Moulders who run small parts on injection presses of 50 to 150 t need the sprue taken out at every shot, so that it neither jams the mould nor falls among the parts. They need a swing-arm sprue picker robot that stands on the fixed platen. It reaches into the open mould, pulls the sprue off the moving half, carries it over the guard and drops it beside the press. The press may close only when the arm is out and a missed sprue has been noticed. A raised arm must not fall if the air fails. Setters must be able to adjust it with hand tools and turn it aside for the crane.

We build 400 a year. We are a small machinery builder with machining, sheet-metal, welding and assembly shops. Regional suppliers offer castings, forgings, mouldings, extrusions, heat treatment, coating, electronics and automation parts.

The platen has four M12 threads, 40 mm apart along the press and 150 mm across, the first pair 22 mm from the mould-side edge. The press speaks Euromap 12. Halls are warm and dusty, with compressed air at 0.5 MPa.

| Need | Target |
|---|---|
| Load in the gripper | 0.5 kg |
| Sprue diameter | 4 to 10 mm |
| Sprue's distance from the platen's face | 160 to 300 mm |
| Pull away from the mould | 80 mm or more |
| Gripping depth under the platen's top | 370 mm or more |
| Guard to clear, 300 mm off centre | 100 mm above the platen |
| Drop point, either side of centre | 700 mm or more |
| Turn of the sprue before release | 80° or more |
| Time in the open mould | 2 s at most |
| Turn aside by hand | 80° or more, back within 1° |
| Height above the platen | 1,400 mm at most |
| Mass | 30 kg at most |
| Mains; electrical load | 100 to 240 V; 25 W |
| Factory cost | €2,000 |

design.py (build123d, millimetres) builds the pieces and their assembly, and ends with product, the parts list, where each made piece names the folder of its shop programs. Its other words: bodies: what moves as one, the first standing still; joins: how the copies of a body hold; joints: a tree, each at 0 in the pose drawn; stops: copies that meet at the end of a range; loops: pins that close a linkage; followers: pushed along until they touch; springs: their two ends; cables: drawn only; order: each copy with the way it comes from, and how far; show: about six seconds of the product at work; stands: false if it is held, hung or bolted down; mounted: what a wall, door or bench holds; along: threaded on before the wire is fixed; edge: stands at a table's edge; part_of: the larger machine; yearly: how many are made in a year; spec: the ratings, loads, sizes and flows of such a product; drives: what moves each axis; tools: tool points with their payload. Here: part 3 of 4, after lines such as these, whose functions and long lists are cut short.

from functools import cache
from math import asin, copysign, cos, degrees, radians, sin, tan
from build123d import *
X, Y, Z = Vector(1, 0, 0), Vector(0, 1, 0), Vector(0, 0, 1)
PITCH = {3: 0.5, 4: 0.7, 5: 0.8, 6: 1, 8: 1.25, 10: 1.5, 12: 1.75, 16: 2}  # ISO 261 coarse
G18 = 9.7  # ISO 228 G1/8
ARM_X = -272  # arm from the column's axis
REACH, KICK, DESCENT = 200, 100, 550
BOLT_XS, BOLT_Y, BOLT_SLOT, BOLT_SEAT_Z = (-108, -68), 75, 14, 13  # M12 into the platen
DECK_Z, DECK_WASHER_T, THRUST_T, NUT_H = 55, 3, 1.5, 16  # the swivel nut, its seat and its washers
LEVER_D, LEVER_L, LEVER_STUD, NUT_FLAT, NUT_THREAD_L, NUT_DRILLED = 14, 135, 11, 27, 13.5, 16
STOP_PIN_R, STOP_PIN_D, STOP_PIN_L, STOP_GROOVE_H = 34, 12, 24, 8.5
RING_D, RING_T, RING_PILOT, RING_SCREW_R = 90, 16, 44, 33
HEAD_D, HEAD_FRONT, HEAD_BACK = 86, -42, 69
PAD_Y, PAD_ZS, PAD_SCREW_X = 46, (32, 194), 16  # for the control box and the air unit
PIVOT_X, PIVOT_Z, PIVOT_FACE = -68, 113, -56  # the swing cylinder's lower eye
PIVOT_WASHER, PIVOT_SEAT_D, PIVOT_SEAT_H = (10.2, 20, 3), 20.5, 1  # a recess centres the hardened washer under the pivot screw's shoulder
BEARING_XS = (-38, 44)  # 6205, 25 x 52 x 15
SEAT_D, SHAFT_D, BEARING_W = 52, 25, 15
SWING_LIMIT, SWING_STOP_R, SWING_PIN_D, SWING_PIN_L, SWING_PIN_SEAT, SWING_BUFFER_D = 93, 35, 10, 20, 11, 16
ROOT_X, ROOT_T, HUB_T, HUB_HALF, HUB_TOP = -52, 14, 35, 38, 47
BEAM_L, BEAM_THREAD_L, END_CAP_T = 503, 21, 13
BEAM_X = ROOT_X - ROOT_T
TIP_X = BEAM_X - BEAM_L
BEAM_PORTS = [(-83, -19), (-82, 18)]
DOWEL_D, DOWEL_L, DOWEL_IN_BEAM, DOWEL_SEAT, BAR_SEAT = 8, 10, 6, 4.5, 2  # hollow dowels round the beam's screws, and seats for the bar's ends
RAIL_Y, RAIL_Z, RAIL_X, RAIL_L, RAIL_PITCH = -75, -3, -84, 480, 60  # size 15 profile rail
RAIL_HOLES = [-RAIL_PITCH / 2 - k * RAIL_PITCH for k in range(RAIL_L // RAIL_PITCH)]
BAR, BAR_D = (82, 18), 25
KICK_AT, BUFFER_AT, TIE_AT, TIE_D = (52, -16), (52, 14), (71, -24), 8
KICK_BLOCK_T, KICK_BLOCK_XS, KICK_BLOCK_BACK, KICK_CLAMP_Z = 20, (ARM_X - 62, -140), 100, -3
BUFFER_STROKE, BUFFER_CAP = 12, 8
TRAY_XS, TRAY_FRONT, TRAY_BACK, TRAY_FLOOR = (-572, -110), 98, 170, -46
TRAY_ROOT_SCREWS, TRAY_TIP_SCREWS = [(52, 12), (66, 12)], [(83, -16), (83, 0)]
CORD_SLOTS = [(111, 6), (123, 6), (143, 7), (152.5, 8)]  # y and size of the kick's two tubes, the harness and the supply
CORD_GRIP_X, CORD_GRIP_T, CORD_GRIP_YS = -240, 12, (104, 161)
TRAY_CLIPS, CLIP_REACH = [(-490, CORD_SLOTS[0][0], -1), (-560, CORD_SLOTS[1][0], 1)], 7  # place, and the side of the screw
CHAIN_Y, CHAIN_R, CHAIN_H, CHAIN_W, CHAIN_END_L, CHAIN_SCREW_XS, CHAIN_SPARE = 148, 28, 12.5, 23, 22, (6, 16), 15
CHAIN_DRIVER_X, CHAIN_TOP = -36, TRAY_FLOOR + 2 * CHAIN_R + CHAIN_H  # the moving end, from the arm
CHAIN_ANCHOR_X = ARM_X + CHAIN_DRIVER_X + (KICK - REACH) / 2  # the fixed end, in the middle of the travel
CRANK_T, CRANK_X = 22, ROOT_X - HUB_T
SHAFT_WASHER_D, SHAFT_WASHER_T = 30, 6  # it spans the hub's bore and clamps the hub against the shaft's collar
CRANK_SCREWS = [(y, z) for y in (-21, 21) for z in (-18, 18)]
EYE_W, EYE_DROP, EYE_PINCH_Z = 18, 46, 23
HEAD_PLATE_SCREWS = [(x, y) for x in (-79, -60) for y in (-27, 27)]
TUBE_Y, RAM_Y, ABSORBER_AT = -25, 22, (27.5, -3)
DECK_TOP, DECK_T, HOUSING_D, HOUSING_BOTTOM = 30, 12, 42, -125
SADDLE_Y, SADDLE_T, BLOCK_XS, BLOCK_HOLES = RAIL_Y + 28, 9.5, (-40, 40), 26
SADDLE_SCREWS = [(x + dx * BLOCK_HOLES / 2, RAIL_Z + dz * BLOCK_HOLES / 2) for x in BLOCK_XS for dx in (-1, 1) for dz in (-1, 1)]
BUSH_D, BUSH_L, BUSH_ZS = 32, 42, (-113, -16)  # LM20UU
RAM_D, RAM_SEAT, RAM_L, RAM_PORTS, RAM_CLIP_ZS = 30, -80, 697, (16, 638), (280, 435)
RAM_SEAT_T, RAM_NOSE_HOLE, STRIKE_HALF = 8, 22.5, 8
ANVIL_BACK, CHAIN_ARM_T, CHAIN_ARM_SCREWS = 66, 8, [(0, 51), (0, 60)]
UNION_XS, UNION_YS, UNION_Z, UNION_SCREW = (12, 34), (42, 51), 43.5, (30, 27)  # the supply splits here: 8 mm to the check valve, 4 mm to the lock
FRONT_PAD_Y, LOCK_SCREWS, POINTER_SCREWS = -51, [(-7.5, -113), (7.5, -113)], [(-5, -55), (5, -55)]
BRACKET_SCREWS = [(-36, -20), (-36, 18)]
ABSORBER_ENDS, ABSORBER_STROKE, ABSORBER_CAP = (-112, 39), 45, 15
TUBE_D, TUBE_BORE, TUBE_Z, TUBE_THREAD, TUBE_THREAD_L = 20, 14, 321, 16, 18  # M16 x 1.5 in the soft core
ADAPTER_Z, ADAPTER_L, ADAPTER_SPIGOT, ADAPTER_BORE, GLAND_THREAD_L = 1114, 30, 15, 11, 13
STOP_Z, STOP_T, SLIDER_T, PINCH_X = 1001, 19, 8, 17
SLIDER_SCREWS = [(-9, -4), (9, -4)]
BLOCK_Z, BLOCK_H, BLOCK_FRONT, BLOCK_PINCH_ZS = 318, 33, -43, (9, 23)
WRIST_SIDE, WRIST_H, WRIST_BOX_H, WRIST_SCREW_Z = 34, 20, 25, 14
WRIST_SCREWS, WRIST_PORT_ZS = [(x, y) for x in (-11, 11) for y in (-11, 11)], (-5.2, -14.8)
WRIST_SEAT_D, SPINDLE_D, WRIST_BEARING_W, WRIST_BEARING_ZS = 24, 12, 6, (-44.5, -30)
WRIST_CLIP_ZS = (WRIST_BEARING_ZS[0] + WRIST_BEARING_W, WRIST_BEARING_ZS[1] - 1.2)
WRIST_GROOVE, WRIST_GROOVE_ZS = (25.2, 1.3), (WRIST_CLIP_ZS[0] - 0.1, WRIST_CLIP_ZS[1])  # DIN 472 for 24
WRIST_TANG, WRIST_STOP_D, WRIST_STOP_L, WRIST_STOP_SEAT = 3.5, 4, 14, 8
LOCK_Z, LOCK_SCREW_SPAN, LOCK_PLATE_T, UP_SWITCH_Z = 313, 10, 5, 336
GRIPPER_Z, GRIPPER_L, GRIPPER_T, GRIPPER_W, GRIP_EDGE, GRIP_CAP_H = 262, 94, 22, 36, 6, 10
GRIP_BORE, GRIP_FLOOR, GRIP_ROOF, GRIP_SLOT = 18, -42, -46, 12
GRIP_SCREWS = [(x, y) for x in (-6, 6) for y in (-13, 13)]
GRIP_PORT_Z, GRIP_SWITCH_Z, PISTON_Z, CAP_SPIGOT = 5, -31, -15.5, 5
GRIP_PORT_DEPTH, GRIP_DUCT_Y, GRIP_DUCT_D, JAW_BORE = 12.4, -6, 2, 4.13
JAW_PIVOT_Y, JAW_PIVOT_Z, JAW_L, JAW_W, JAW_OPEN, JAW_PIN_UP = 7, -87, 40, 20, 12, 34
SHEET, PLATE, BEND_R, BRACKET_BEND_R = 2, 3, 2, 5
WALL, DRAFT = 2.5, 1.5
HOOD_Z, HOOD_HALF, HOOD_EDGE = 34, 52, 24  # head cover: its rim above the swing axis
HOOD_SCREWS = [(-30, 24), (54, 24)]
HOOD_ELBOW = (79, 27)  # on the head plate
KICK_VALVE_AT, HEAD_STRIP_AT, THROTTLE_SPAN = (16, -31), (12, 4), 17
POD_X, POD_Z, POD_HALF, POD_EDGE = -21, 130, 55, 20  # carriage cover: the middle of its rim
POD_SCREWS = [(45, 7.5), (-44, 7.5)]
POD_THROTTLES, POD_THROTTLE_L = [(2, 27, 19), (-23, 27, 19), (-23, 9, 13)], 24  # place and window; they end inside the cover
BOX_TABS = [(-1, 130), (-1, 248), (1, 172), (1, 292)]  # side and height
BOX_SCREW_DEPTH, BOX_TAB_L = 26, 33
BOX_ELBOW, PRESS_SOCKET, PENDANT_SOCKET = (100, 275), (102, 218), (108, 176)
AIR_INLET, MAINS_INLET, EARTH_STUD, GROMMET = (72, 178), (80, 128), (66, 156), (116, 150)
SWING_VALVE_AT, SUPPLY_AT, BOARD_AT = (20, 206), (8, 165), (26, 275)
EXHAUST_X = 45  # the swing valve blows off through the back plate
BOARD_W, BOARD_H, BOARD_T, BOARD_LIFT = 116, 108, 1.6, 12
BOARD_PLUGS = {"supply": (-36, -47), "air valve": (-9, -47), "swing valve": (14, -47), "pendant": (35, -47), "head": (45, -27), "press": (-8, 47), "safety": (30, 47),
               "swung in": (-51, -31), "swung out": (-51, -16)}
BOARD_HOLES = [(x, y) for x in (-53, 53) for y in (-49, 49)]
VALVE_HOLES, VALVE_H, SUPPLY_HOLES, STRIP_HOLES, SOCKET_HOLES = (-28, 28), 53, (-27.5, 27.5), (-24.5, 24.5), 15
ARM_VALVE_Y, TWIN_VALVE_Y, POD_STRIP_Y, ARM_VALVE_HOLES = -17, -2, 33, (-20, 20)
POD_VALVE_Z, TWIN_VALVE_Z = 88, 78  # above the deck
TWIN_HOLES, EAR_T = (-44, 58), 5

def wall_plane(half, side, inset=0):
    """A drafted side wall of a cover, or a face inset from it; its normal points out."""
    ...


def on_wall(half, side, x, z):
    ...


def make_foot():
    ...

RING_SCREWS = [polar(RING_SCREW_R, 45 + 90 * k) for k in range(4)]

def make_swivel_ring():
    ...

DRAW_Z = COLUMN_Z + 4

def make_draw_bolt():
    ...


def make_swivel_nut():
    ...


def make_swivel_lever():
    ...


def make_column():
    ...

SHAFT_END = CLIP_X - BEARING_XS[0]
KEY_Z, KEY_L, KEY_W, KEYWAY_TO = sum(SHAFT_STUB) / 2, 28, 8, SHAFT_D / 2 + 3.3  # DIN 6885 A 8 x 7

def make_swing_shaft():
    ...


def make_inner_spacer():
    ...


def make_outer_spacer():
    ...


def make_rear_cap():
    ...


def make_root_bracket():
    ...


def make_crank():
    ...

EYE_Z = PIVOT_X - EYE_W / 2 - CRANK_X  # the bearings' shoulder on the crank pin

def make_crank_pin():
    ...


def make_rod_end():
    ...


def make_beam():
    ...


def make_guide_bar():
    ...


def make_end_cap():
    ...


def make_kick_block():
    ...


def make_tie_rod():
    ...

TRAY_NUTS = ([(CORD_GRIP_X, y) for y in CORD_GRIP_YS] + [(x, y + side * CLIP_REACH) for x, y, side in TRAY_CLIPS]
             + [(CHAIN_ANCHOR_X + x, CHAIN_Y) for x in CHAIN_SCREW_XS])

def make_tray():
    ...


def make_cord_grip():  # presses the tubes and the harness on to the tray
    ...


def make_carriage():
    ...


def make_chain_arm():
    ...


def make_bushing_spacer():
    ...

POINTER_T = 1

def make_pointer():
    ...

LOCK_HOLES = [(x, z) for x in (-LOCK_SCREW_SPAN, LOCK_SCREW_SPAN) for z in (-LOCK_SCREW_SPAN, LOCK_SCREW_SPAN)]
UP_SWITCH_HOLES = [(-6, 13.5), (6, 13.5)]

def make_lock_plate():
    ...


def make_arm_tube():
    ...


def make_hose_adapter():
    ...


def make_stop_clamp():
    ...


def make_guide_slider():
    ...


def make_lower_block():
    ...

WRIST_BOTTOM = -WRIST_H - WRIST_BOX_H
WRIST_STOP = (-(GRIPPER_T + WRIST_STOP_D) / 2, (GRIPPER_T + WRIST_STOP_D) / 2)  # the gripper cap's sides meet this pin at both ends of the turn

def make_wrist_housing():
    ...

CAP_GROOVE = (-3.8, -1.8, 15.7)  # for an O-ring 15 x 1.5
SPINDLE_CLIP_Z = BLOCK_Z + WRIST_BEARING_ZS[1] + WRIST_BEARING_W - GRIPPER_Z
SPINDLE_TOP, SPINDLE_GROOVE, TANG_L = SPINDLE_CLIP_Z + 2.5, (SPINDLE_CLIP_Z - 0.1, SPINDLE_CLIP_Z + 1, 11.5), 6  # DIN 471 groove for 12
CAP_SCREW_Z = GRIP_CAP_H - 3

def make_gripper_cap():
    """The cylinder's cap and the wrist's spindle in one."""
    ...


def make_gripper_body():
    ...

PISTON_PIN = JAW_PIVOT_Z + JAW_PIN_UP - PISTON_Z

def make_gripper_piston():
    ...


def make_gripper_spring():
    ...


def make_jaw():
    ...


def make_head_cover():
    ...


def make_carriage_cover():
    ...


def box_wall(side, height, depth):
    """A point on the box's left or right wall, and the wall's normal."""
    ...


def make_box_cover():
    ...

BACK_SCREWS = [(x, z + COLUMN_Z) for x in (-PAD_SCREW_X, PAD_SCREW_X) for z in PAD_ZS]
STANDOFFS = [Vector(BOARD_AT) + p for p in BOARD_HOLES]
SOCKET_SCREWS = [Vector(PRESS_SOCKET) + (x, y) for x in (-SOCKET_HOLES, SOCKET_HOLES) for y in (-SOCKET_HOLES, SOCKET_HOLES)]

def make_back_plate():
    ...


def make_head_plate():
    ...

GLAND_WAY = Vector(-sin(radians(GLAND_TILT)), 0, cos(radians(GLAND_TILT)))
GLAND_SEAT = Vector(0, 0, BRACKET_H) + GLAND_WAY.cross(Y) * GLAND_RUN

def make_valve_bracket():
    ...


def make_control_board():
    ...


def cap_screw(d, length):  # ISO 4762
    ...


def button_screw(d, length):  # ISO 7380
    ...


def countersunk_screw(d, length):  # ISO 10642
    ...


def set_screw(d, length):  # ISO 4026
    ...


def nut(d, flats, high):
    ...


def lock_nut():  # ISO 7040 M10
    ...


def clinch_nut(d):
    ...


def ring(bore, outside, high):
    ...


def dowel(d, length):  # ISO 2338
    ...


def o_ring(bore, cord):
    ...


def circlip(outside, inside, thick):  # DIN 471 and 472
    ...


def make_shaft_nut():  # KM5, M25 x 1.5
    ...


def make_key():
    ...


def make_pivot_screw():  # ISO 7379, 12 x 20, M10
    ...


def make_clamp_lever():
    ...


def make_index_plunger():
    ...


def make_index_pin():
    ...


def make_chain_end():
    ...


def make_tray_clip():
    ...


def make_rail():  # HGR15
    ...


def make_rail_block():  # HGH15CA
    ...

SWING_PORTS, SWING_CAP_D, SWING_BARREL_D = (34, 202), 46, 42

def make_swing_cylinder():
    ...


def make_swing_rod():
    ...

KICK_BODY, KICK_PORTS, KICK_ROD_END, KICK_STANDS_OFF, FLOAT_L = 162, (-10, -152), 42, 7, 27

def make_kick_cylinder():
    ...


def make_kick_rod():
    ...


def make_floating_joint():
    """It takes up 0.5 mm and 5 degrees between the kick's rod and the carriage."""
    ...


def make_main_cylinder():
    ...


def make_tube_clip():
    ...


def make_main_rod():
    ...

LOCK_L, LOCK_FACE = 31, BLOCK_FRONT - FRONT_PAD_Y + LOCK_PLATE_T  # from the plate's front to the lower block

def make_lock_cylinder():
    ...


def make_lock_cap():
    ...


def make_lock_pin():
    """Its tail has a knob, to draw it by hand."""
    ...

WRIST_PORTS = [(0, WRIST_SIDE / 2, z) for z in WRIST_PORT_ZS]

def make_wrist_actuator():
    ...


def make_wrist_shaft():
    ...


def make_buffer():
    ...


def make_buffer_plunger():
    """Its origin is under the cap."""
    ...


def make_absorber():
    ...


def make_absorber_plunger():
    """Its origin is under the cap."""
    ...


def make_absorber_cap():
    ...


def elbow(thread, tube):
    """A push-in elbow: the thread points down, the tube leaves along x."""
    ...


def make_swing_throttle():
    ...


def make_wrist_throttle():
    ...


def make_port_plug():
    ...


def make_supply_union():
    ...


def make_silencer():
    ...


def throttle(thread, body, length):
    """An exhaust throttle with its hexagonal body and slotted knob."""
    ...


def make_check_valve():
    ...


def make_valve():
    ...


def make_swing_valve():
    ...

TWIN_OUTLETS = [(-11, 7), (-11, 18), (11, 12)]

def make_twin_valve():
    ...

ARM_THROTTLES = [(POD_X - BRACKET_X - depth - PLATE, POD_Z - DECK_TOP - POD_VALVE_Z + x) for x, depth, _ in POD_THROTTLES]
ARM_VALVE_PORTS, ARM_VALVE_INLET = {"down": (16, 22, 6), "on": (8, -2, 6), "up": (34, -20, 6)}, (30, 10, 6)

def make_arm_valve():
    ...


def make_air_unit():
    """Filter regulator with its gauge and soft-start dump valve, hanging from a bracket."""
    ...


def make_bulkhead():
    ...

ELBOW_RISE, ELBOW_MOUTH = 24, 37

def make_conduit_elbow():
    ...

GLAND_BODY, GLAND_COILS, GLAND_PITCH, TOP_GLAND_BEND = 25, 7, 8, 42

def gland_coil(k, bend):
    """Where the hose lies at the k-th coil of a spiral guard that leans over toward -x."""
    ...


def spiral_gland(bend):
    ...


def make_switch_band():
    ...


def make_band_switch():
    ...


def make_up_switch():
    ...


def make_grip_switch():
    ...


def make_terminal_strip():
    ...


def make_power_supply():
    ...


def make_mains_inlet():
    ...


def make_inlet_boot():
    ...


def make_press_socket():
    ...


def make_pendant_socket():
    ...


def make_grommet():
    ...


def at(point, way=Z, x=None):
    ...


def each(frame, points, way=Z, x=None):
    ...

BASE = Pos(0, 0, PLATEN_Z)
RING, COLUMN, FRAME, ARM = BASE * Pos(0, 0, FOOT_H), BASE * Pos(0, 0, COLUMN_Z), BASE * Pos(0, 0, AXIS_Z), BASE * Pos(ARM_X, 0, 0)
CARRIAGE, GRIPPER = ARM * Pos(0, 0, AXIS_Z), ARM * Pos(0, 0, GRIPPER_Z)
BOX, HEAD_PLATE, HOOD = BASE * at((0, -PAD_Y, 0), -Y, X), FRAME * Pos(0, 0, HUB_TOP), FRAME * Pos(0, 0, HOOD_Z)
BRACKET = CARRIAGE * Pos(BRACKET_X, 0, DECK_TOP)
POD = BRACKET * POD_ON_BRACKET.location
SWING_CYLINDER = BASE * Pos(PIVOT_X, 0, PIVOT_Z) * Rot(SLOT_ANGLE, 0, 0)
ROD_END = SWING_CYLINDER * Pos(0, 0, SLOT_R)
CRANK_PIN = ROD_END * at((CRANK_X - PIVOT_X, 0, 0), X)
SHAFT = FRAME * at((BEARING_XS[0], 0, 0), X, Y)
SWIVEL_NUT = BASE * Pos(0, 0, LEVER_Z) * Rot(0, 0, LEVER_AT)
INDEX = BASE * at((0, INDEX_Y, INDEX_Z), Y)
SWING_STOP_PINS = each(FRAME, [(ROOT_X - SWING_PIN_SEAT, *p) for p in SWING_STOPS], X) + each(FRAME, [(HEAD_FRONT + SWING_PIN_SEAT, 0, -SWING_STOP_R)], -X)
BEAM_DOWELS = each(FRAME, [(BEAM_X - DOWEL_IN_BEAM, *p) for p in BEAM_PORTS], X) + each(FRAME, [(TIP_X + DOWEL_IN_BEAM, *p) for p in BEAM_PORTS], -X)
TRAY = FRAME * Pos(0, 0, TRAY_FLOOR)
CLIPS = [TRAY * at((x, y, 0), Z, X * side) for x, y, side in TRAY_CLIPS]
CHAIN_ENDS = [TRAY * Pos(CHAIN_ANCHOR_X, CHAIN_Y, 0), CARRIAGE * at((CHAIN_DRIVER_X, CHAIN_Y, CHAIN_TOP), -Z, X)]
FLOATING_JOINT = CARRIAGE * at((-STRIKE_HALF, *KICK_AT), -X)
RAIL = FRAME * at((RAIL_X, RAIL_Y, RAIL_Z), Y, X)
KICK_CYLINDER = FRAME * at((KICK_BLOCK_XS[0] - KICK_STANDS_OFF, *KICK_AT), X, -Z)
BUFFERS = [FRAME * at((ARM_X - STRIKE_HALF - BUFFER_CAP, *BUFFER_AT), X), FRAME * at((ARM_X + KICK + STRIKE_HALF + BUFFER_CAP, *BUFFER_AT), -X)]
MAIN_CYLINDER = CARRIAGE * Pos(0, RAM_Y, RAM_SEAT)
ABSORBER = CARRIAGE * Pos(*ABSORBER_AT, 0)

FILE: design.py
PLUNGERS = [ABSORBER * Pos(0, 0, ABSORBER_ENDS[1] + ABSORBER_STROKE), ABSORBER * at((0, 0, ABSORBER_ENDS[0]), -Z)]
LOCK = ARM * at((0, FRONT_PAD_Y - LOCK_PLATE_T, LOCK_Z), -Y, X)
UP_SWITCH = LOCK * Pos(0, UP_SWITCH_Z - LOCK_Z, 0)
GRIP_SWITCH = GRIPPER * at((0, -GRIPPER_W / 2, GRIP_SWITCH_Z), -Y, X)
WRIST_SEAT = ARM * Pos(0, 0, BLOCK_Z)
WRIST_BEARINGS, WRIST_THROTTLES = each(WRIST_SEAT, [(0, 0, z) for z in WRIST_BEARING_ZS]), each(WRIST_SEAT, WRIST_PORTS, Y, -X)
JAWS = [GRIPPER * Rot(0, 0, turn) * Pos(0, JAW_PIVOT_Y, JAW_PIVOT_Z) * Rot(JAW_OPEN, 0, 0) for turn in (0, 180)]
LOWER_GLAND, UPPER_GLAND = BRACKET * at(GLAND_SEAT, GLAND_WAY, Y.cross(GLAND_WAY)), ARM * Pos(0, TUBE_Y, ADAPTER_Z + ADAPTER_L)
HEAD_ELBOW, BOX_ELBOW_SEAT = HEAD_PLATE * at((HOOD_ELBOW[0], 0, HOOD_ELBOW[1]), X, -Z), BOX * at(BOX_ELBOW, -Z, Y)
SWING_VALVE, KICK_VALVE = BOX * Pos(*SWING_VALVE_AT, SHEET), HEAD_PLATE * Pos(*KICK_VALVE_AT, PLATE)
ARM_VALVE, TWIN_VALVE = BRACKET * Pos(PLATE, ARM_VALVE_Y, POD_VALVE_Z), BRACKET * at((0, TWIN_VALVE_Y, TWIN_VALVE_Z), -X, -Z)
HEAD_STRIP, POD_STRIP = HEAD_PLATE * Pos(*HEAD_STRIP_AT, PLATE), BRACKET * at((0, POD_STRIP_Y, POD_VALVE_Z), -X, -Z)
SUPPLY, BOARD = BOX * Pos(*SUPPLY_AT, SHEET), BOX * Pos(*BOARD_AT, BOARD_LIFT)
AIR_UNIT = COLUMN * Pos(0, PAD_Y, PAD_ZS[1])
CHECK_VALVE = ARM_VALVE * at(ARM_VALVE_INLET, Y)
SWING_ELBOWS = [SWING_CYLINDER * at((0, -SWING_CAP_D / 2, z), -Y, way) for z, way in zip(SWING_PORTS, (Z, -Z))]
KICK_ELBOWS = [KICK_CYLINDER * at((14, 0, z), X, -Z) * Rot(0, 0, turn) for z, turn in zip(KICK_PORTS, (25, 0))]
MAIN_ELBOWS = [MAIN_CYLINDER * at((-RAM_D / 2, 0, z), -X, way) for z, way in zip(RAM_PORTS, (Z, -Z))]
LOCK_ELBOW, GRIP_ELBOW = LOCK * at((-13.5, 0, 8), -X, Y), GRIPPER * at((0, -GRIPPER_W / 2, GRIP_PORT_Z), -Y, -Z)
BAND_SWITCHES = [SWING_CYLINDER * Pos(0, 0, z) for z in (62, 167)]
BOLT_SEATS = [(x, side * BOLT_Y, BOLT_SEAT_Z) for x in BOLT_XS for side in (-1, 1)]


def cover_screws(frame, half, spots):
    return [frame * at(on_wall(half, side, *p), wall_plane(half, side).z_dir) for side in (-1, 1) for p in spots]


# Each kind of screw: its standard, thread, length, and the seats of its heads
SCREWS = {
    "Base bolt": ("ISO4762", 12, 30, each(BASE * Pos(0, 0, 2.5), BOLT_SEATS)),
    "Ring screw": ("ISO4762", 8, 20, each(RING * Pos(0, 0, 9), RING_SCREWS, -Z)),
    "Shaft screw": ("ISO4762", 8, 20, each(FRAME, [(CRANK_X - SHAFT_WASHER_T, 0, 0)], -X)),
    "Crank screw": ("ISO4762", 8, 35, each(FRAME, [(CRANK_X - CRANK_T, *p) for p in CRANK_SCREWS], -X)),
    "Crank pin screw": ("ISO4762", 6, 12, each(CRANK_PIN, [(0, 0, EYE_Z + EYE_W + 3)])),
    "Rod end screw": ("ISO4762", 5, 20, each(ROD_END, [(0, -10, EYE_PINCH_Z)], -Y)),
    "Beam screw": ("ISO4762", 6, 25, each(FRAME, [(ROOT_X - 6.5, *p) for p in BEAM_PORTS], X) + each(FRAME, [(TIP_X - END_CAP_T + 6, *p) for p in BEAM_PORTS], -X)),
    "Bar screw": ("ISO4762", 8, 20, each(FRAME, [(ROOT_X - 8.5, *BAR)], X) + each(FRAME, [(TIP_X - END_CAP_T + 8, *BAR)], -X)),
    "Rail screw": ("ISO4762", 4, 16, each(RAIL, [(x, 0, 9.7) for x in RAIL_HOLES])),
    "Tie rod screw": ("ISO4026", 5, 6, each(FRAME, [(x + KICK_BLOCK_T / 2, TIE_AT[0], TIE_AT[1] - TIE_D / 2 - 6) for x in KICK_BLOCK_XS], -Z)),
    "Saddle screw": ("ISO4762", 4, 14, each(CARRIAGE, [(x, SADDLE_Y + SADDLE_T, z) for x, z in SADDLE_SCREWS], Y)),
    "Pointer screw": ("ISO4762", 3, 6, each(CARRIAGE, [(x, FRONT_PAD_Y - POINTER_T, z) for x, z in POINTER_SCREWS], -Y)),
    "Lock plate screw": ("ISO4762", 5, 12, each(CARRIAGE, [(x, FRONT_PAD_Y - LOCK_PLATE_T, z) for x, z in LOCK_SCREWS], -Y)),
    "Lock screw": ("ISO4762", 3, 35, each(LOCK, [(*p, LOCK_L) for p in LOCK_HOLES])),
    "Up switch screw": ("ISO4762", 3, 8, each(UP_SWITCH, [(*p, 3) for p in UP_SWITCH_HOLES])),
    "Bracket screw": ("ISO4762", 6, 12, each(CARRIAGE, [(*p, DECK_TOP + PLATE) for p in BRACKET_SCREWS])),
    "Stop clamp screw": ("ISO4762", 6, 25, each(ARM, [(PINCH_X, TUBE_Y - 10, STOP_Z + STOP_T / 2)], -Y)),
    "Slider screw": ("ISO4762", 4, 16, each(ARM, [(*p, STOP_Z - SLIDER_T) for p in SLIDER_SCREWS], -Z)),
    "Lower block screw": ("ISO4762", 5, 30, each(WRIST_SEAT, [(PINCH_X, BLOCK_FRONT, z) for z in BLOCK_PINCH_ZS], -Y)),
    "Wrist screw": ("ISO4762", 3, 40, each(WRIST_SEAT, [(*p, WRIST_SCREW_Z) for p in WRIST_SCREWS])),
    "Gripper cap screw": ("ISO4762", 3, 12, each(GRIPPER, [(*p, CAP_SCREW_Z) for p in GRIP_SCREWS])),
    "Grip switch screw": ("ISO4762", 3, 8, each(GRIP_SWITCH, [(0, 0, 4)])),
    "Head plate screw": ("ISO4762", 5, 12, each(HEAD_PLATE * Pos(0, 0, PLATE), HEAD_PLATE_SCREWS)),
    "Tray screw": ("ISO4762", 5, 12, each(FRAME, [(ROOT_X + SHEET, *p) for p in TRAY_ROOT_SCREWS], X) + each(FRAME, [(TIP_X - END_CAP_T - SHEET, *p) for p in TRAY_TIP_SCREWS], -X)),
    "Cord grip screw": ("ISO4762", 3, 16, each(TRAY, [(CORD_GRIP_X, y, CORD_GRIP_T) for y in CORD_GRIP_YS])),
    "Clip screw": ("ISO4762", 3, 6, [clip * Pos(0, CLIP_REACH, 2) for clip in CLIPS]),
    "Chain screw": ("ISO10642", 3, 6, [end * Pos(x, 0, 2) for end in CHAIN_ENDS for x in CHAIN_SCREW_XS]),
    "Chain arm screw": ("ISO4762", 4, 12, each(CARRIAGE, [(*p, DECK_TOP + CHAIN_ARM_T - 4) for p in CHAIN_ARM_SCREWS])),
    "Union screw": ("ISO4762", 4, 12, each(CARRIAGE, [(*UNION_SCREW, DECK_TOP + 3)])),
    "Back plate screw": ("ISO4762", 6, 12, each(BOX * Pos(0, 0, SHEET), BACK_SCREWS)),
    "Air unit screw": ("ISO4762", 6, 12, each(AIR_UNIT, [(x, 2, 0) for x in (-PAD_SCREW_X, PAD_SCREW_X)], Y)),
    "Swing valve screw": ("ISO7380", 4, 8, each(SWING_VALVE, [(x, 0, -SHEET) for x in VALVE_HOLES], -Z)),
    "Head valve screw": ("ISO7380", 4, 8, each(KICK_VALVE, [(x, 0, -PLATE) for x in VALVE_HOLES], -Z)),
    "Twin valve screw": ("ISO7380", 4, 8, each(TWIN_VALVE, [(x, 0, EAR_T) for x in TWIN_HOLES])),
    "Strip screw": ("ISO7380", 4, 8, [base * Pos(x, 0, EAR_T) for base in (HEAD_STRIP, POD_STRIP) for x in STRIP_HOLES]),
    "Arm valve screw": ("ISO7380", 4, 8, each(ARM_VALVE, [(-PLATE, 0, z) for z in ARM_VALVE_HOLES], -X)),
    "Supply screw": ("ISO4762", 3, 5, each(SUPPLY, [(x, 0, -SHEET) for x in SUPPLY_HOLES], -Z)),
    "Board screw": ("ISO4762", 3, 6, each(BOARD * Pos(0, 0, BOARD_T), BOARD_HOLES)),
    "Socket screw": ("ISO4762", 3, 8, each(BOX * Pos(0, 0, -3), SOCKET_SCREWS, -Z)),
    "Box cover screw": ("ISO7380", 4, 8, [BOX * at(*box_wall(*tab, BOX_SCREW_DEPTH)) for tab in BOX_TABS]),
    "Head cover screw": ("ISO7380", 4, 8, cover_screws(HOOD, HOOD_HALF, HOOD_SCREWS)),

    "Carriage cover screw": ("ISO7380", 4, 8, cover_screws(POD, POD_HALF, POD_SCREWS)),
}


# A self-clinching nut behind the sheet for each cover screw
COVER_NUTS = [seat * at((0, 0, -WALL - t), -Z) for name, t in (("Box", SHEET), ("Head", PLATE), ("Carriage", PLATE)) for seat in SCREWS[f"{name} cover screw"][3]]


def screws(name):
    standard, d, length, seats = SCREWS[name]
    return [seat * {"ISO4762": cap_screw, "ISO7380": button_screw, "ISO4026": set_screw, "ISO10642": countersunk_screw}[standard](d, length) for seat in seats]


def copies(places, piece):
    return [place * piece for place in places]


SWING_BEARINGS = each(FRAME, [(x, 0, 0) for x in BEARING_XS], X)
EYE_BEARINGS = each(CRANK_PIN, [(0, 0, EYE_Z), (0, 0, EYE_Z + EYE_W / 2)])

if __name__ == "__main__":
    assembly = Compound(children=[
        BASE * make_foot(),  # Foot-1
        *copies(each(BASE, BOLT_SEATS), ring(13, 24, 2.5)),  # Base washer
        *screws("Base bolt"),  # Base bolt
        RING * Pos(STOP_PIN_R, 0, RING_T - STOP_PIN_L - 0.2) * dowel(STOP_PIN_D, STOP_PIN_L),  # Stop pin-1
        BASE * Pos(0, 0, DRAW_Z) * make_draw_bolt(),  # Draw bolt-1
        BASE * Pos(0, 0, DECK_Z - DECK_WASHER_T) * ring(17, 30, DECK_WASHER_T),  # Swivel washer-1
        SWIVEL_NUT * Pos(0, 0, NUT_H / 2) * ring(16.3, 30, THRUST_T),  # Thrust washer-1
        SWIVEL_NUT * make_swivel_nut(),  # Swivel nut-1
        SWIVEL_NUT * at((NUT_FLAT, 0, 0), X) * make_swivel_lever(),  # Swivel lever-1
        RING * make_swivel_ring(),  # Swivel ring-1
        INDEX * make_index_plunger(),  # Index plunger-1
        INDEX * make_index_pin(),  # Index pin-1
        *screws("Ring screw"),  # Ring screw, thread lock
        COLUMN * make_column(),  # Column-1
        *copies(SWING_BEARINGS, ring(33.7, SEAT_D, BEARING_W)),  # Swing bearing outer ring
        *copies(SWING_BEARINGS, ring(SHAFT_D, 33.6, BEARING_W)),  # Swing bearing inner ring
        SHAFT * Pos(0, 0, BEARING_W) * make_outer_spacer(),  # Outer spacer-1
        SHAFT * Pos(0, 0, BEARING_W) * make_inner_spacer(),  # Inner spacer-1
        SHAFT * Pos(0, 0, SHAFT_END) * circlip(55, 45, 2),  # Swing circlip-1
        SHAFT * make_swing_shaft(),  # Swing shaft-1
        SHAFT * Pos(0, 0, SHAFT_END) * make_shaft_nut(),  # Shaft nut, thread lock-1
        SHAFT * at((SHAFT_D / 2 - 4, 0, KEY_Z), X, Z) * make_key(),  # Key-1
        FRAME * at((HEAD_BACK, 0, 0), X) * make_rear_cap(),  # Rear cap-1
        FRAME * Pos(ROOT_X, 0, 0) * make_root_bracket(),  # Root bracket-1
        *copies(SWING_STOP_PINS, dowel(SWING_PIN_D, SWING_PIN_L)),  # Swing stop pin
        SWING_STOP_PINS[2] * Pos(0, 0, SWING_PIN_SEAT) * ring(SWING_PIN_D - 0.4, SWING_BUFFER_D, 8),  # Swing buffer-1
        FRAME * at((CRANK_X, 0, 0), -X) * ring(8.4, SHAFT_WASHER_D, SHAFT_WASHER_T),  # Shaft washer-1
        *screws("Shaft screw"),  # Shaft screw, thread lock
        FRAME * Pos(CRANK_X, 0, 0) * make_crank(),  # Crank-1
        *screws("Crank screw"),  # Crank screw
        CRANK_PIN * make_crank_pin(),  # Crank pin-1
        CRANK_PIN * at((0, 0, -CRANK_T), -Z) * ring(10.5, 20, 2),  # Crank washer-1
        CRANK_PIN * at((0, 0, -CRANK_T - 2), -Z) * lock_nut(),  # Crank nut-1
        *copies(EYE_BEARINGS, ring(10, 16.4, 9)),  # Eye bearing inner ring
        *copies(EYE_BEARINGS, ring(16.5, 30, 9)),  # Eye bearing outer ring
        CRANK_PIN * Pos(0, 0, EYE_Z + EYE_W) * ring(6.4, 14, 3),  # Eye washer-1
        *screws("Crank pin screw"),  # Crank pin screw, thread lock
        ROD_END * make_rod_end(),  # Rod end-1
        *screws("Rod end screw"),  # Rod end screw
        SWING_CYLINDER * make_swing_cylinder(),  # Swing cylinder-1
        SWING_CYLINDER * make_swing_rod(),  # Swing cylinder rod-1
        ROD_END * at((0, 0, -EYE_DROP), -Z) * nut(14, 21, 7),  # Swing rod nut-1
        BASE * at((PIVOT_FACE + PIVOT_SEAT_H, 0, PIVOT_Z), -X) * ring(*PIVOT_WASHER),  # Pivot washer-1
        BASE * at((PIVOT_X - 10, 0, PIVOT_Z), -X) * make_pivot_screw(),  # Pivot screw, thread lock-1
        *copies(BAND_SWITCHES, make_band_switch()),  # Band switch
        *copies(BAND_SWITCHES, make_switch_band()),  # Switch band
        *copies(SWING_ELBOWS, make_swing_throttle()),  # Swing throttle
        *copies(KICK_ELBOWS + MAIN_ELBOWS, elbow(G18, 6)),  # Elbow
        FRAME * Pos(BEAM_X, 0, 0) * make_beam(),  # Beam-1
        *copies(BEAM_DOWELS, ring(6.2, DOWEL_D, DOWEL_L)),  # Beam dowel
        FRAME * at((BEAM_X + BAR_SEAT, *BAR), -X) * make_guide_bar(),  # Guide bar-1
        FRAME * Pos(TIP_X, 0, 0) * make_end_cap(),  # End cap-1
        *screws("Beam screw"),  # Beam screw, thread lock
        *screws("Bar screw"),  # Bar screw, thread lock
        RAIL * make_rail(),  # Rail-1
        *screws("Rail screw"),  # Rail screw
        *copies(each(CARRIAGE, [(x, RAIL_Y, RAIL_Z) for x in BLOCK_XS], Y, X), make_rail_block()),  # Rail block
        *copies(each(FRAME, [(x, 0, 0) for x in KICK_BLOCK_XS], Z, X), make_kick_block()),  # Kick block
        *copies(each(FRAME, [(x + KICK_BLOCK_T / 2, KICK_BLOCK_BACK, KICK_CLAMP_Z) for x in KICK_BLOCK_XS], Y, -X), make_clamp_lever()),  # Clamp lever
        FRAME * Pos(BEAM_X, *TIE_AT) * make_tie_rod(),  # Tie rod-1
        *screws("Tie rod screw"),  # Tie rod screw, thread lock
        KICK_CYLINDER * make_kick_cylinder(),  # Kick cylinder-1
        FRAME * at((KICK_BLOCK_XS[0], *KICK_AT), -X, Z) * nut(20, 26, 6),  # Kick cylinder nut-1
        KICK_CYLINDER * make_kick_rod(),  # Kick cylinder rod-1
        FLOATING_JOINT * make_floating_joint(),  # Floating joint-1
        FLOATING_JOINT * Pos(0, 0, FLOAT_L) * nut(8, 13, 4),  # Kick rod nut-1
        *copies(BUFFERS, make_buffer()),  # Kick buffer
        *copies([BUFFERS[0], BUFFERS[1] * Pos(0, 0, BUFFER_STROKE)], make_buffer_plunger()),  # Kick buffer plunger
        *copies([FRAME * at((x, *BUFFER_AT), -X, Z) for x in KICK_BLOCK_XS], nut(14, 21, 7)),  # Buffer nut
        CARRIAGE * make_carriage(),  # Carriage-1
        *screws("Saddle screw"),  # Saddle screw
        FRAME * make_tray(),  # Tray-1
        *screws("Tray screw"),  # Tray screw, thread lock
        *copies(each(TRAY * Pos(0, 0, -SHEET), TRAY_NUTS, -Z), clinch_nut(3)),  # Tray nut
        TRAY * Pos(CORD_GRIP_X, 0, 0) * make_cord_grip(),  # Cord grip-1
        *screws("Cord grip screw"),  # Cord grip screw, nylon patch
        *copies(CLIPS, make_tray_clip()),  # Tray clip
        *screws("Clip screw"),  # Clip screw, nylon patch
        *copies(CHAIN_ENDS, make_chain_end()),  # Chain end
        *screws("Chain screw"),  # Chain screw, nylon patch
        CARRIAGE * Pos(0, 0, DECK_TOP) * make_chain_arm(),  # Chain arm-1
        *screws("Chain arm screw"),  # Chain arm screw, thread lock
        CARRIAGE * make_supply_union(),  # Supply union-1
        *screws("Union screw"),  # Union screw, thread lock
        *copies(each(CARRIAGE, [(0, TUBE_Y, z) for z in BUSH_ZS]), ring(TUBE_D + 0.02, BUSH_D, BUSH_L)),  # Ball bushing
        CARRIAGE * Pos(0, TUBE_Y, BUSH_ZS[0] + BUSH_L) * make_bushing_spacer(),  # Bushing spacer-1
        CARRIAGE * Pos(0, TUBE_Y, BUSH_ZS[1] + BUSH_L) * circlip(33.7, 27, 1.2),  # Bushing circlip-1
        CARRIAGE * Pos(0, FRONT_PAD_Y, POINTER_SCREWS[0][1]) * make_pointer(),  # Pointer-1
        *screws("Pointer screw"),  # Pointer screw, thread lock
        MAIN_CYLINDER * make_main_cylinder(),  # Main cylinder-1
        MAIN_CYLINDER * make_main_rod(),  # Main cylinder rod-1
        MAIN_CYLINDER * at((0, 0, -RAM_SEAT_T), -Z, X) * nut(22, 30, 6),  # Main cylinder nut-1
        *copies(each(MAIN_CYLINDER, [(0, 0, z) for z in RAM_CLIP_ZS], Z, X), make_tube_clip()),  # Tube clip
        WRIST_SEAT * Pos(0, RAM_Y, BLOCK_H) * nut(10, 16, 5),  # Main rod nut-1
        ABSORBER * make_absorber(),  # Arm absorber-1
        ABSORBER * Pos(0, 0, DECK_TOP) * nut(20, 26, 6),  # Absorber nut-1
        *copies(PLUNGERS, make_absorber_plunger()),  # Absorber plunger
        PLUNGERS[0] * make_absorber_cap(),  # Down cap-1
        PLUNGERS[1] * make_absorber_cap(),  # Up cap-1
        ARM * Pos(0, FRONT_PAD_Y, LOCK_Z) * make_lock_plate(),  # Lock plate-1
        *screws("Lock plate screw"),  # Lock plate screw, thread lock
        LOCK * make_lock_cylinder(),  # Lock cylinder-1
        LOCK * make_lock_cap(),  # Lock cap-1
        LOCK * make_lock_pin(),  # Lock pin-1
        *screws("Lock screw"),  # Lock screw
        UP_SWITCH * make_up_switch(),  # Up switch-1
        *screws("Up switch screw"),  # Up switch screw, thread lock
        *copies([LOCK_ELBOW, GRIP_ELBOW], elbow(5, 4)),  # Small elbow
        ARM * Pos(0, TUBE_Y, TUBE_Z) * make_arm_tube(),  # Arm tube-1
        ARM * Pos(0, TUBE_Y, ADAPTER_Z) * make_hose_adapter(),  # Hose adapter-1
        UPPER_GLAND * spiral_gland(TOP_GLAND_BEND),  # Upper hose gland-1
        ARM * Pos(0, 0, STOP_Z) * make_stop_clamp(),  # Stop clamp-1
        *screws("Stop clamp screw"),  # Stop clamp screw
        ARM * Pos(0, 0, STOP_Z) * make_guide_slider(),  # Guide slider-1
        *screws("Slider screw"),  # Slider screw
        WRIST_SEAT * make_lower_block(),  # Lower block-1
        *screws("Lower block screw"),  # Lower block screw
        WRIST_SEAT * make_wrist_actuator(),  # Wrist actuator-1
        WRIST_SEAT * make_wrist_shaft(),  # Wrist shaft-1
        *screws("Wrist screw"),  # Wrist screw
        *copies(WRIST_THROTTLES, make_wrist_throttle()),  # Wrist throttle
        WRIST_SEAT * make_wrist_housing(),  # Wrist housing-1
        *copies(WRIST_BEARINGS, ring(15.9, WRIST_SEAT_D, WRIST_BEARING_W)),  # Wrist bearing outer ring
        *copies(WRIST_BEARINGS, ring(SPINDLE_D, 15.8, WRIST_BEARING_W)),  # Wrist bearing inner ring
        *copies(each(WRIST_SEAT, [(0, 0, z) for z in WRIST_CLIP_ZS]), circlip(WRIST_GROOVE[0], 20.5, 1.2)),  # Wrist circlip
        WRIST_SEAT * at((*WRIST_STOP, WRIST_BOTTOM + WRIST_STOP_SEAT), -Z) * dowel(WRIST_STOP_D, WRIST_STOP_L),  # Wrist stop pin-1
        GRIPPER * Pos(0, 0, SPINDLE_CLIP_Z) * circlip(15.5, SPINDLE_GROOVE[2], 1),  # Spindle circlip-1
        GRIPPER * make_gripper_cap(),  # Gripper cap-1
        GRIPPER * at((GRIPPER_T / 2, GRIP_DUCT_Y, GRIP_PORT_Z), X) * make_port_plug(),  # Port plug-1
        *screws("Gripper cap screw"),  # Gripper cap screw
        GRIPPER * Pos(0, 0, sum(CAP_GROOVE[:2]) / 2) * o_ring(15.4, 1.5),  # Cap seal-1
        GRIPPER * make_gripper_body(),  # Gripper body-1
        GRIPPER * Pos(0, 0, PISTON_Z) * make_gripper_piston(),  # Gripper piston-1
        GRIPPER * Pos(0, 0, PISTON_Z + 3.5) * o_ring(14.3, 2),  # Piston seal-1
        GRIPPER * Pos(0, 0, PISTON_Z + 7) * ring(8.05, 15, 3),  # Piston magnet-1
        GRIPPER * Pos(0, 0, GRIP_FLOOR) * make_gripper_spring(),  # Gripper spring-1
        GRIPPER * at((-5, 0, PISTON_Z + PISTON_PIN), X) * dowel(3, 10),  # Drive pin-1
        *copies(JAWS, make_jaw()),  # Jaw
        *copies(each(GRIPPER, [(-10, side * JAW_PIVOT_Y, JAW_PIVOT_Z) for side in (1, -1)], X), dowel(4, 20)),  # Pivot pin
        GRIP_SWITCH * make_grip_switch(),  # Grip switch-1
        *screws("Grip switch screw"),  # Grip switch screw
        BRACKET * make_valve_bracket(),  # Valve bracket-1
        *screws("Bracket screw"),  # Bracket screw, thread lock
        ARM_VALVE * make_arm_valve(),  # Arm valve-1
        *screws("Arm valve screw"),  # Arm valve screw, thread lock
        TWIN_VALVE * make_twin_valve(),  # Wrist and grip valves-1
        *screws("Twin valve screw"),  # Twin valve screw, thread lock
        *copies([HEAD_STRIP, POD_STRIP], make_terminal_strip()),  # Terminal strip
        *screws("Strip screw"),  # Strip screw, nylon patch
        *copies(each(ARM_VALVE, [(x, -10, z) for x, z in ARM_THROTTLES[:2]], -Y), throttle(G18, 14, POD_THROTTLE_L)),  # Arm throttle
        *copies(each(ARM_VALVE, [(x, -10, z) for x, z in ARM_THROTTLES[2:]], -Y), throttle(5, 9, POD_THROTTLE_L)),  # Creep throttle
        CHECK_VALVE * make_check_valve(),  # Check valve-1
        LOWER_GLAND * spiral_gland(0),  # Lower hose gland-1
        LOWER_GLAND * at((0, 0, -PLATE), -Z, Y) * nut(20, 26, 6),  # Gland nut-1
        POD * make_carriage_cover(),  # Carriage cover-1
        *screws("Carriage cover screw"),  # Carriage cover screw, nylon patch
        HEAD_PLATE * make_head_plate(),  # Head plate-1
        *screws("Head plate screw"),  # Head plate screw, thread lock
        KICK_VALVE * make_valve(),  # Solenoid valve-1
        *screws("Head valve screw"),  # Head valve screw, thread lock
        *copies(each(KICK_VALVE, [(x * THROTTLE_SPAN / 2, 0, VALVE_H) for x in (-1, 1)]), throttle(G18, 14, 33)),  # Kick throttle
        *copies([BOX_ELBOW_SEAT, HEAD_ELBOW], make_conduit_elbow()),  # Conduit elbow
        *copies([seat * at((0, 0, -t), -Z, Y) for seat, t in ((BOX_ELBOW_SEAT, SHEET), (HEAD_ELBOW, PLATE))], nut(32, 39, 7)),  # Conduit nut
        HOOD * make_head_cover(),  # Head cover-1
        *screws("Head cover screw"),  # Head cover screw, nylon patch
        BOX * make_back_plate(),  # Back plate-1
        *screws("Back plate screw"),  # Back plate screw, thread lock
        SWING_VALVE * make_swing_valve(),  # Swing valve-1
        SWING_VALVE * at((EXHAUST_X, 0, 0), -Z) * make_silencer(),  # Silencer-1
        *screws("Swing valve screw"),  # Swing valve screw, thread lock
        *copies(each(BOX, STANDOFFS), ring(3, 4.2, BOARD_LIFT)),  # Standoff
        BOARD * make_control_board(),  # Control board-1
        *screws("Board screw"),  # Board screw
        SUPPLY * make_power_supply(),  # Power supply-1
        *screws("Supply screw"),  # Supply screw, thread lock
        BOX * Pos(*MAINS_INLET) * make_mains_inlet(),  # Mains inlet-1
        BOX * Pos(*MAINS_INLET) * make_inlet_boot(),  # Inlet boot-1
        BOX * Pos(*EARTH_STUD) * dowel(4, 12),  # Earth stud-1
        BOX * Pos(*EARTH_STUD, SHEET) * ring(4.3, 9, 0.8),  # Earth lug-1
        BOX * Pos(*EARTH_STUD, SHEET + 0.8) * ring(4.3, 8, 1),  # Earth washer-1
        BOX * Pos(*EARTH_STUD, SHEET + 1.8) * nut(4, 7, 3.2),  # Earth nut-1
        BOX * at(PRESS_SOCKET, -Z, X) * make_press_socket(),  # Press socket-1
        *copies(each(BOX * Pos(0, 0, SHEET), SOCKET_SCREWS), clinch_nut(3)),  # Socket nut
        *screws("Socket screw"),  # Socket screw
        BOX * at(PENDANT_SOCKET, -Z) * make_pendant_socket(),  # Pendant socket-1
        BOX * at(AIR_INLET, -Z) * make_bulkhead(),  # Air bulkhead-1
        *copies(each(BOX * Pos(0, 0, SHEET), [PENDANT_SOCKET, AIR_INLET]), nut(16, 24, 8)),  # Panel nut
        BOX * Pos(*GROMMET) * make_grommet(),  # Grommet-1
        BOX * make_box_cover(),  # Box cover-1
        *screws("Box cover screw"),  # Box cover screw, nylon patch
        *copies(COVER_NUTS, clinch_nut(4)),  # Cover nut
        AIR_UNIT * make_air_unit(),  # Air unit-1
        *screws("Air unit screw"),  # Air unit screw, thread lock
    ])


# ---------------------------------------------------------------- tubes and leads

def spot(place, point=(0, 0, 0)):
    return list((place * Pos(Vector(point))).position)


def via(place, *points):
    return [spot(place, p) for p in points]


def bent(d, *way):
    """Points along straight runs joined by bends of three diameters; a name in the list is the body that holds the corners after it."""
    corners = []
    for item in way:
        if isinstance(item, str):
            body = item
        else:
            corners.append((body, Vector(item)))
    runs = [(b - a).normalized() for (_, a), (_, b) in zip(corners, corners[1:])]
    points = [(*corners[0], runs[0])]
    for (body, corner), come, go in zip(corners[1:], runs, runs[1:]):
        back = 3.05 * d * tan(radians(come.get_angle(go) / 2))
        points += [(body, corner - come * back, come), (body, corner + go * back, go)]
    return points + [(*corners[-1], runs[-1])]


def cable(d, finish, points):
    return {"d": d, "finish": finish, "through": [[body, list(p), list(way)] for body, p, way in points]}


def lay(d, finish, *way):
    return cable(d, finish, bent(d, *way))


def twin(d, finish, *way):
    """The two cores of a flat lead, side by side."""
    return [cable(d, finish, [(body, p + Vector(1, 1, 1) * (0.36 * d * side), run) for body, p, run in bent(2 * d, *way)]) for side in (-1, 1)]


def plug(name, high=BOARD_LIFT + BOARD_T, shift=0):
    return spot(BOX, (BOARD_AT[0] + BOARD_PLUGS[name][0] + shift, BOARD_AT[1] + BOARD_PLUGS[name][1], high))


def terminal(k, high=16):
    return spot(SUPPLY, (33, 8 * k - 16, high))


def inlet_tab(k, high=25):
    return spot(BOX, (MAINS_INLET[0] + 12 * k - 12, MAINS_INLET[1], high))


# The hose loop: x, y, z and its heading from upright toward +x
HOSE_LOOP = [(-455, -5, 820, -33), (-508, -8, 915, -21), (-529, -12, 1022, 0), (-509, -16, 1128, 24), (-445, -20, 1212, 54), (-365, -23, 1243, 86)]


def hose(inward=0, back=0):
    """The loop from the carriage to the top of the arm, or a line beside its middle."""
    planes = [("carriage", Plane(LOWER_GLAND).offset(z)) for z in (0, GLAND_BODY + GLAND_COILS * GLAND_PITCH)]
    points = [(body, p.origin, p.z_dir) for body, p in planes]
    points += [("carriage", Vector(x, y, z) + BASE.position, Vector(sin(radians(a)), -0.03, cos(radians(a)))) for x, y, z, a in HOSE_LOOP]
    planes = [Plane(UPPER_GLAND * gland_coil(k, TOP_GLAND_BEND).location) for k in (GLAND_COILS, 3, 0)] + [Plane(UPPER_GLAND)]
    points += [("arm", p.origin, -p.z_dir) for p in planes]
    return [(body, p + Y.cross(way) * inward + Y * back, way) for body, p, way in points]


def through_hose(d, finish, inward, back, start, end, beyond=()):
    entry = bent(d, "carriage", *start, *via(LOWER_GLAND, (inward, back, -15), (inward, back, -8)))
    leave = bent(d, "arm", spot(WRIST_SEAT, (-inward, TUBE_Y + back, 20)), *end)
    return cable(d, finish, entry + hose(inward, back) + leave + list(beyond))


def twin_outlet(k):
    return via(TWIN_VALVE, (-40, *TWIN_OUTLETS[k]), (-48, *TWIN_OUTLETS[k]))


def arm_port(name, reach):
    x, z, _ = ARM_VALVE_PORTS[name]
    return via(ARM_VALVE, (x, 14, z), (x, reach, z))


def on_tray(slot, *xs):
    y, d = CORD_SLOTS[slot]
    return via(TRAY, *[(x, y, d / 2) for x in xs])


def kick_tube(k):
    """Down to the tray and along it, then back to the cylinder in a bend that rolls out by half the reach; the elbows swivel."""
    y, high, level, far = CORD_SLOTS[k][0], (6, 18)[k], (60, 68)[k], (-525, -612)[k]
    return lay(6, BLACK, "beam", *via(KICK_VALVE, (-42, 0, high), (-50, 0, high)), *via(FRAME, (-54, KICK_VALVE_AT[1], level), (-88, KICK_VALVE_AT[1], level), (-88, y, level)),
               *on_tray(k, -88, far), "kick blocks", spot(TRAY, (far, (72, KICK_AT[0])[k], 3)), *via(KICK_ELBOWS[k], (48, 0, 13), (16, 0, 13))[k:])


# The chain's bend rolls from x = -373 at full kick to -523 at full reach, and has CHAIN_SPARE of straight chain left at each
CHAIN_BEND_X = CHAIN_ANCHOR_X - CHAIN_SPARE - KICK / 2


def chain(y):
    """The way through the cable chain, from its end on the tray to its end on the carriage."""
    low = TRAY_FLOOR + CHAIN_H / 2
    points = [("beam", CHAIN_ANCHOR_X, low, -X), ("kick blocks", CHAIN_BEND_X, low, -X), ("kick blocks", CHAIN_BEND_X - CHAIN_R, low + CHAIN_R, Z),
              ("kick blocks", CHAIN_BEND_X, low + 2 * CHAIN_R, X), ("carriage", ARM_X + CHAIN_DRIVER_X, low + 2 * CHAIN_R, X)]
    return [(body, Vector(spot(FRAME, (x, y, z))), way) for body, x, z, way in points]


def through_chain(slot, start, level, drop, end):
    """Out at the back of the head, down to the tray, under the cord grip and through the chain."""
    (y, d), low = CORD_SLOTS[slot], TRAY_FLOOR + CHAIN_H / 2
    entry = bent(d, "beam", *start, *via(FRAME, (-72, 55, level), (-72, y, level - 50), (drop, y, level - 50)), *on_tray(slot, drop, CORD_GRIP_X - 20), *via(FRAME, (CHAIN_ANCHOR_X + 50, y, low), (CHAIN_ANCHOR_X + 22, y, low)))
    return cable(d, BLACK, entry + chain(y) + bent(d, "carriage", *via(CARRIAGE, *[(x, y, low + 2 * CHAIN_R) for x in (CHAIN_DRIVER_X + CHAIN_END_L, 12)]), *end))


def band_lead(k, name, z, way):
    """From a band switch through the box's notch to its plug, with slack for the cylinder's lean."""
    high, notch_z, inside_x = 222 + 24 * k, 222 + 5 * k, -27 - 5 * k
    return twin(1.5, LEAD, "swing barrel", *via(SWING_CYLINDER, (-25, 0, z), (-25, 0, z + 20 * way), (-31, -30, z + 30 * way)),
                "column", *via(BOX, (-96, high, 66), (-54, high, 62), (-54, notch_z, 22), (inside_x, notch_z, 22), (inside_x, notch_z, 46 + 5 * k)), plug(name, 46 + 5 * k), plug(name))


BLACK, PALE, LEAD = "black rubber", "#e6e9ee plastic", "#8e949a plastic"
CABLES = [
    cable(34, "#0d1018 plastic", [("column", Vector(spot(BOX_ELBOW_SEAT, (ELBOW_MOUTH - 8, 0, ELBOW_RISE))), Z), ("beam", Vector(spot(HEAD_ELBOW, (ELBOW_MOUTH - 8, 0, ELBOW_RISE))), Z)]),
    cable(12, "#141c30 plastic", hose()),
    # Air supply
    lay(8, BLACK, "column", *via(AIR_UNIT, (50, 28, -62), (86, 28, -62)), *via(BOX, (*AIR_INLET, -50), (*AIR_INLET, -6))),
    lay(8, BLACK, "column", *via(BOX, (*AIR_INLET, 8), (*AIR_INLET, 68), (80, 260, 68)), *via(SWING_VALVE, (12, 49, 40), (12, 6, 40))),
    lay(8, BLACK, "column", *via(SWING_VALVE, (-12, 6, 40), (-12, 64, 40)), *via(BOX_ELBOW_SEAT, (0, -5, -42), (0, -5, ELBOW_RISE), (60, -5, ELBOW_RISE)),
        "beam", *via(HEAD_ELBOW, (60, 5, ELBOW_RISE), (0, 5, ELBOW_RISE), (0, 5, -11)), *via(KICK_VALVE, (12, 43, 40), (12, 6, 40))),
    *[cable(CHAIN_H, "black plastic", chain(CHAIN_Y + side * (CHAIN_W - CHAIN_H) / 2)) for side in (-1, 1)],
    through_chain(3, via(KICK_VALVE, (-12, 6, 40), (-12, 45, 40)) + [spot(FRAME, (-72, 14, 71))], 71, -122,
                  via(CARRIAGE, (62, 108, UNION_Z), (62, sum(UNION_YS) / 2, UNION_Z), (UNION_XS[1] - 8, sum(UNION_YS) / 2, UNION_Z))),
    lay(8, BLACK, "carriage", *via(CARRIAGE, (UNION_XS[0] + 8, UNION_YS[0], UNION_Z), (-33, 43, UNION_Z)), *via(CHECK_VALVE, (0, 0, 49), (0, 0, 14))),
    lay(4, BLACK, "carriage", *via(CARRIAGE, (UNION_XS[0] + 8, UNION_YS[1], UNION_Z), (-72, UNION_YS[1], 41), (-72, 10, 41), (-72, 0, 5), (-31, -18, -45), (-28, -54, -115)),
        *via(LOCK_ELBOW, (28, 0, 9), (10, 0, 9))),

    lay(6, BLACK, "carriage", *arm_port("on", 55), *via(BRACKET, (10, 43, 32), (-40, 45, 32)), *via(TWIN_VALVE, (0, -44, 40), (0, -21, 40))),
    # Valves to cylinders
    lay(6, BLACK, "column", *via(SWING_VALVE, (-42, 0, 6), (-66, 0, 6)), "swing barrel", *via(SWING_ELBOWS[0], (64, 0, 13), (16, 0, 13))),
    # The upper tube's loop lets the swing cylinder lean to the far end of the crank's slot
    lay(6, BLACK, "column", *via(SWING_VALVE, (-42, 0, 18), (-74, 0, 18)), *via(BOX, (-72, 184, 54), (-74, 212, 90)), "swing barrel", *via(SWING_ELBOWS[1], (48, 0, 13), (16, 0, 13))),
    kick_tube(0), kick_tube(1),
    lay(6, PALE, "carriage", *arm_port("down", 39), *via(MAIN_ELBOWS[1], (385, 0, 13), (16, 0, 13))),
    lay(6, PALE, "carriage", *arm_port("up", 50), spot(CARRIAGE, (-27, 37, 6)), *via(MAIN_ELBOWS[0], (42, 0, 13), (16, 0, 13))),
    *[through_hose(4, BLACK, 2.1, back, twin_outlet(k), via(WRIST_SEAT, (-2.1, TUBE_Y + back, z), (-29, TUBE_Y + back, z)) + via(WRIST_THROTTLES[k], (29, 0, 9), (10, 0, 9)))
      for k, (back, z) in enumerate(((2.1, -9), (-2.1, -16)))],
    through_hose(4, BLACK, -2.1, -2.1, twin_outlet(2), [*via(WRIST_SEAT, (2.1, TUBE_Y - 2.1, -15), (0, -52, -46)), "gripper", *via(GRIP_ELBOW, (42, 0, 36), (42, 0, 9), (10, 0, 9))]),
    # Mains, earth and 24 V
    *[lay(2, colour, "column", inlet_tab(k), inlet_tab(k, 36 + 4 * k), terminal(k, 34 + 4 * k), terminal(k)) for k, colour in enumerate(("brown plastic", "blue plastic"))],
    lay(2, "green yellow plastic", "column", inlet_tab(2), inlet_tab(2, 34), *via(BOX * Pos(*EARTH_STUD), (20, 0, 30), (16, 0, 3.2), (4, 0, 3.2))),
    lay(2, "green yellow plastic", "column", *via(BOX * Pos(*EARTH_STUD), (-4, 0, 3.2), (-13, 0, 3.2), (-11, 0, 28)), terminal(2, 26), terminal(2)),
    *[lay(2, colour, "column", terminal(k), terminal(k, 69 + shift), plug("supply", 69 + shift, shift), plug("supply", shift=shift)) for k, shift, colour in ((3, 2, "black plastic"), (4, -2, "red plastic"))],
    # Signals
    lay(6, LEAD, "column", *via(BOX * Pos(*PRESS_SOCKET), (4, 0, 12), (4, 0, 72), (16, 104, 72)), plug("press", 72), plug("press")),
    lay(5, LEAD, "column", *via(BOX * Pos(*PRESS_SOCKET), (-4, 0, 12), (-4, 0, 60), (12, 26, 60), (12, 92, 60)), plug("safety", 56), plug("safety")),
    lay(5, LEAD, "column", *via(BOX, (*PENDANT_SOCKET, 13), (*PENDANT_SOCKET, 60)), plug("pendant", 60), plug("pendant")),
    *[lay(3, LEAD, "column", *via(SWING_VALVE, (5 + 43 * side, 10, 31), (5 + 43 * side, 29, 31)), *via(BOX, (26, 235, 33))[side + 1:], plug("swing valve", 33, 2 * side), plug("swing valve", shift=2 * side)) for side in (-1, 1)],
    lay(3, LEAD, "column", *via(AIR_UNIT, (44, 28, -30), (GROMMET[0], 28, -30)), *via(BOX, (*GROMMET, -40), (*GROMMET, 75)), plug("air valve", 75), plug("air valve")),
    *band_lead(0, "swung in", 79, 1), *band_lead(1, "swung out", 157, -1),
    lay(7, BLACK, "column", plug("head"), plug("head", 57), *via(BOX_ELBOW_SEAT, (0, 5.5, -57), (0, 5.5, ELBOW_RISE), (60, 5.5, ELBOW_RISE)),
        "beam", *via(HEAD_ELBOW, (60, -5, ELBOW_RISE), (0, -5, ELBOW_RISE), (0, -5, -16)), *via(HEAD_STRIP, (34, 0, 13), (20, 0, 13))),
    *[lay(3, LEAD, "beam", *via(HEAD_STRIP, (15 * side, -3, 15), (15 * side, -3, 29)), *via(KICK_VALVE, (40 * side, 24, 31), (40 * side, 10, 31))) for side in (-1, 1)],
    through_chain(2, [spot(HEAD_STRIP, (-20, 0, 13)), spot(FRAME, (-72, HEAD_STRIP_AT[1], 61))], 61, -117, via(CARRIAGE, (12, 108, 51), (-79, POD_STRIP_Y, 51)) + [spot(POD_STRIP, (20, 0, 13))]),
    lay(3, LEAD, "carriage", *via(POD_STRIP, (-15, 3, 15), (-15, 3, 27)), *via(BRACKET, (-24, 28, 165), (16, 27, 166)), *via(ARM_VALVE, (14, 0, 76), (14, 0, 60))),
    lay(3, LEAD, "carriage", *via(POD_STRIP, (3, 3, 15), (3, 3, 27)), *via(TWIN_VALVE, (34, -34, 30), (34, -21, 30))),
    lay(3, BLACK, "carriage", *via(POD_STRIP, (15, -3, 15), (15, -3, 27)), *via(BRACKET, (-22, 34, 24), (-21, -22, 20), (-21, -22, -15)), *via(CARRIAGE, (-39, -28, -48), (-33, -50, -130)),
        *via(UP_SWITCH, (-30, -8, 27), (0, 0, 27), (0, 0, 16))),
    through_hose(3, BLACK, -2.1, 2.1, via(POD_STRIP, (-15, -3, 15), (-15, -3, 30)) + via(BRACKET, (-30, 26, 134)),
                 via(WRIST_SEAT, (2.1, TUBE_Y + 2.1, -15), (-23, TUBE_Y + 2.1, -21), (-23, TUBE_Y + 2.1, -31)),
                 bent(3, "gripper", *via(GRIP_SWITCH, (-15, 40, 4), (-11, 5, 2.5), (-23, -27, 2.5), (0, -27, 2), (0, -9, 2)))),
]

# ---------------------------------------------------------------- the product

WHITE, SILVER, GREY = "#eef1f6 paint", "#b4bbc2 paint", "#c3c7cb plastic"


# What keeps a thread from shaking loose; liquid thread lock would crack the plastics
LOCKS = dict.fromkeys(["Ring screw", "Shaft screw", "Shaft nut", "Crank pin screw", "Pivot screw", "Beam screw", "Bar screw", "Tie rod screw", "Pointer screw", "Lock plate screw",
                       "Up switch screw", "Bracket screw", "Tray screw", "Chain arm screw", "Union screw", "Head plate screw", "Back plate screw", "Air unit screw", "Swing valve screw",
                       "Head valve screw", "Twin valve screw", "Arm valve screw", "Supply screw"], "thread lock")
LOCKS |= dict.fromkeys(["Box cover screw", "Head cover screw", "Carriage cover screw", "Cord grip screw", "Clip screw", "Chain screw", "Strip screw"], "nylon patch")


def title(name):
    return f"{name}, {LOCKS[name]}" if name in LOCKS else name


def made(name, material, finish, **more):
    return {name: {"folder": name.lower().replace(" ", "_"), "material": material, "finish": finish, **more}}


def bought(name, what, finish=None, grams=None, threads=None, **more):
    words = {"bought": what, "finish": finish, "grams": grams, "threads": threads, **more}
    return {title(name): {k: v for k, v in words.items() if v is not None}}


def thread(male, d, start, way, length, pitch=None):
    start = Vector(start)
    return {"male": male, "d": d, "pitch": pitch or {**PITCH, G18: 0.9}[d], "from": list(start), "to": list(start + way * length)}


def male(d, start, way, length, pitch=None):
    return [thread(True, d, start, way, length, pitch)]
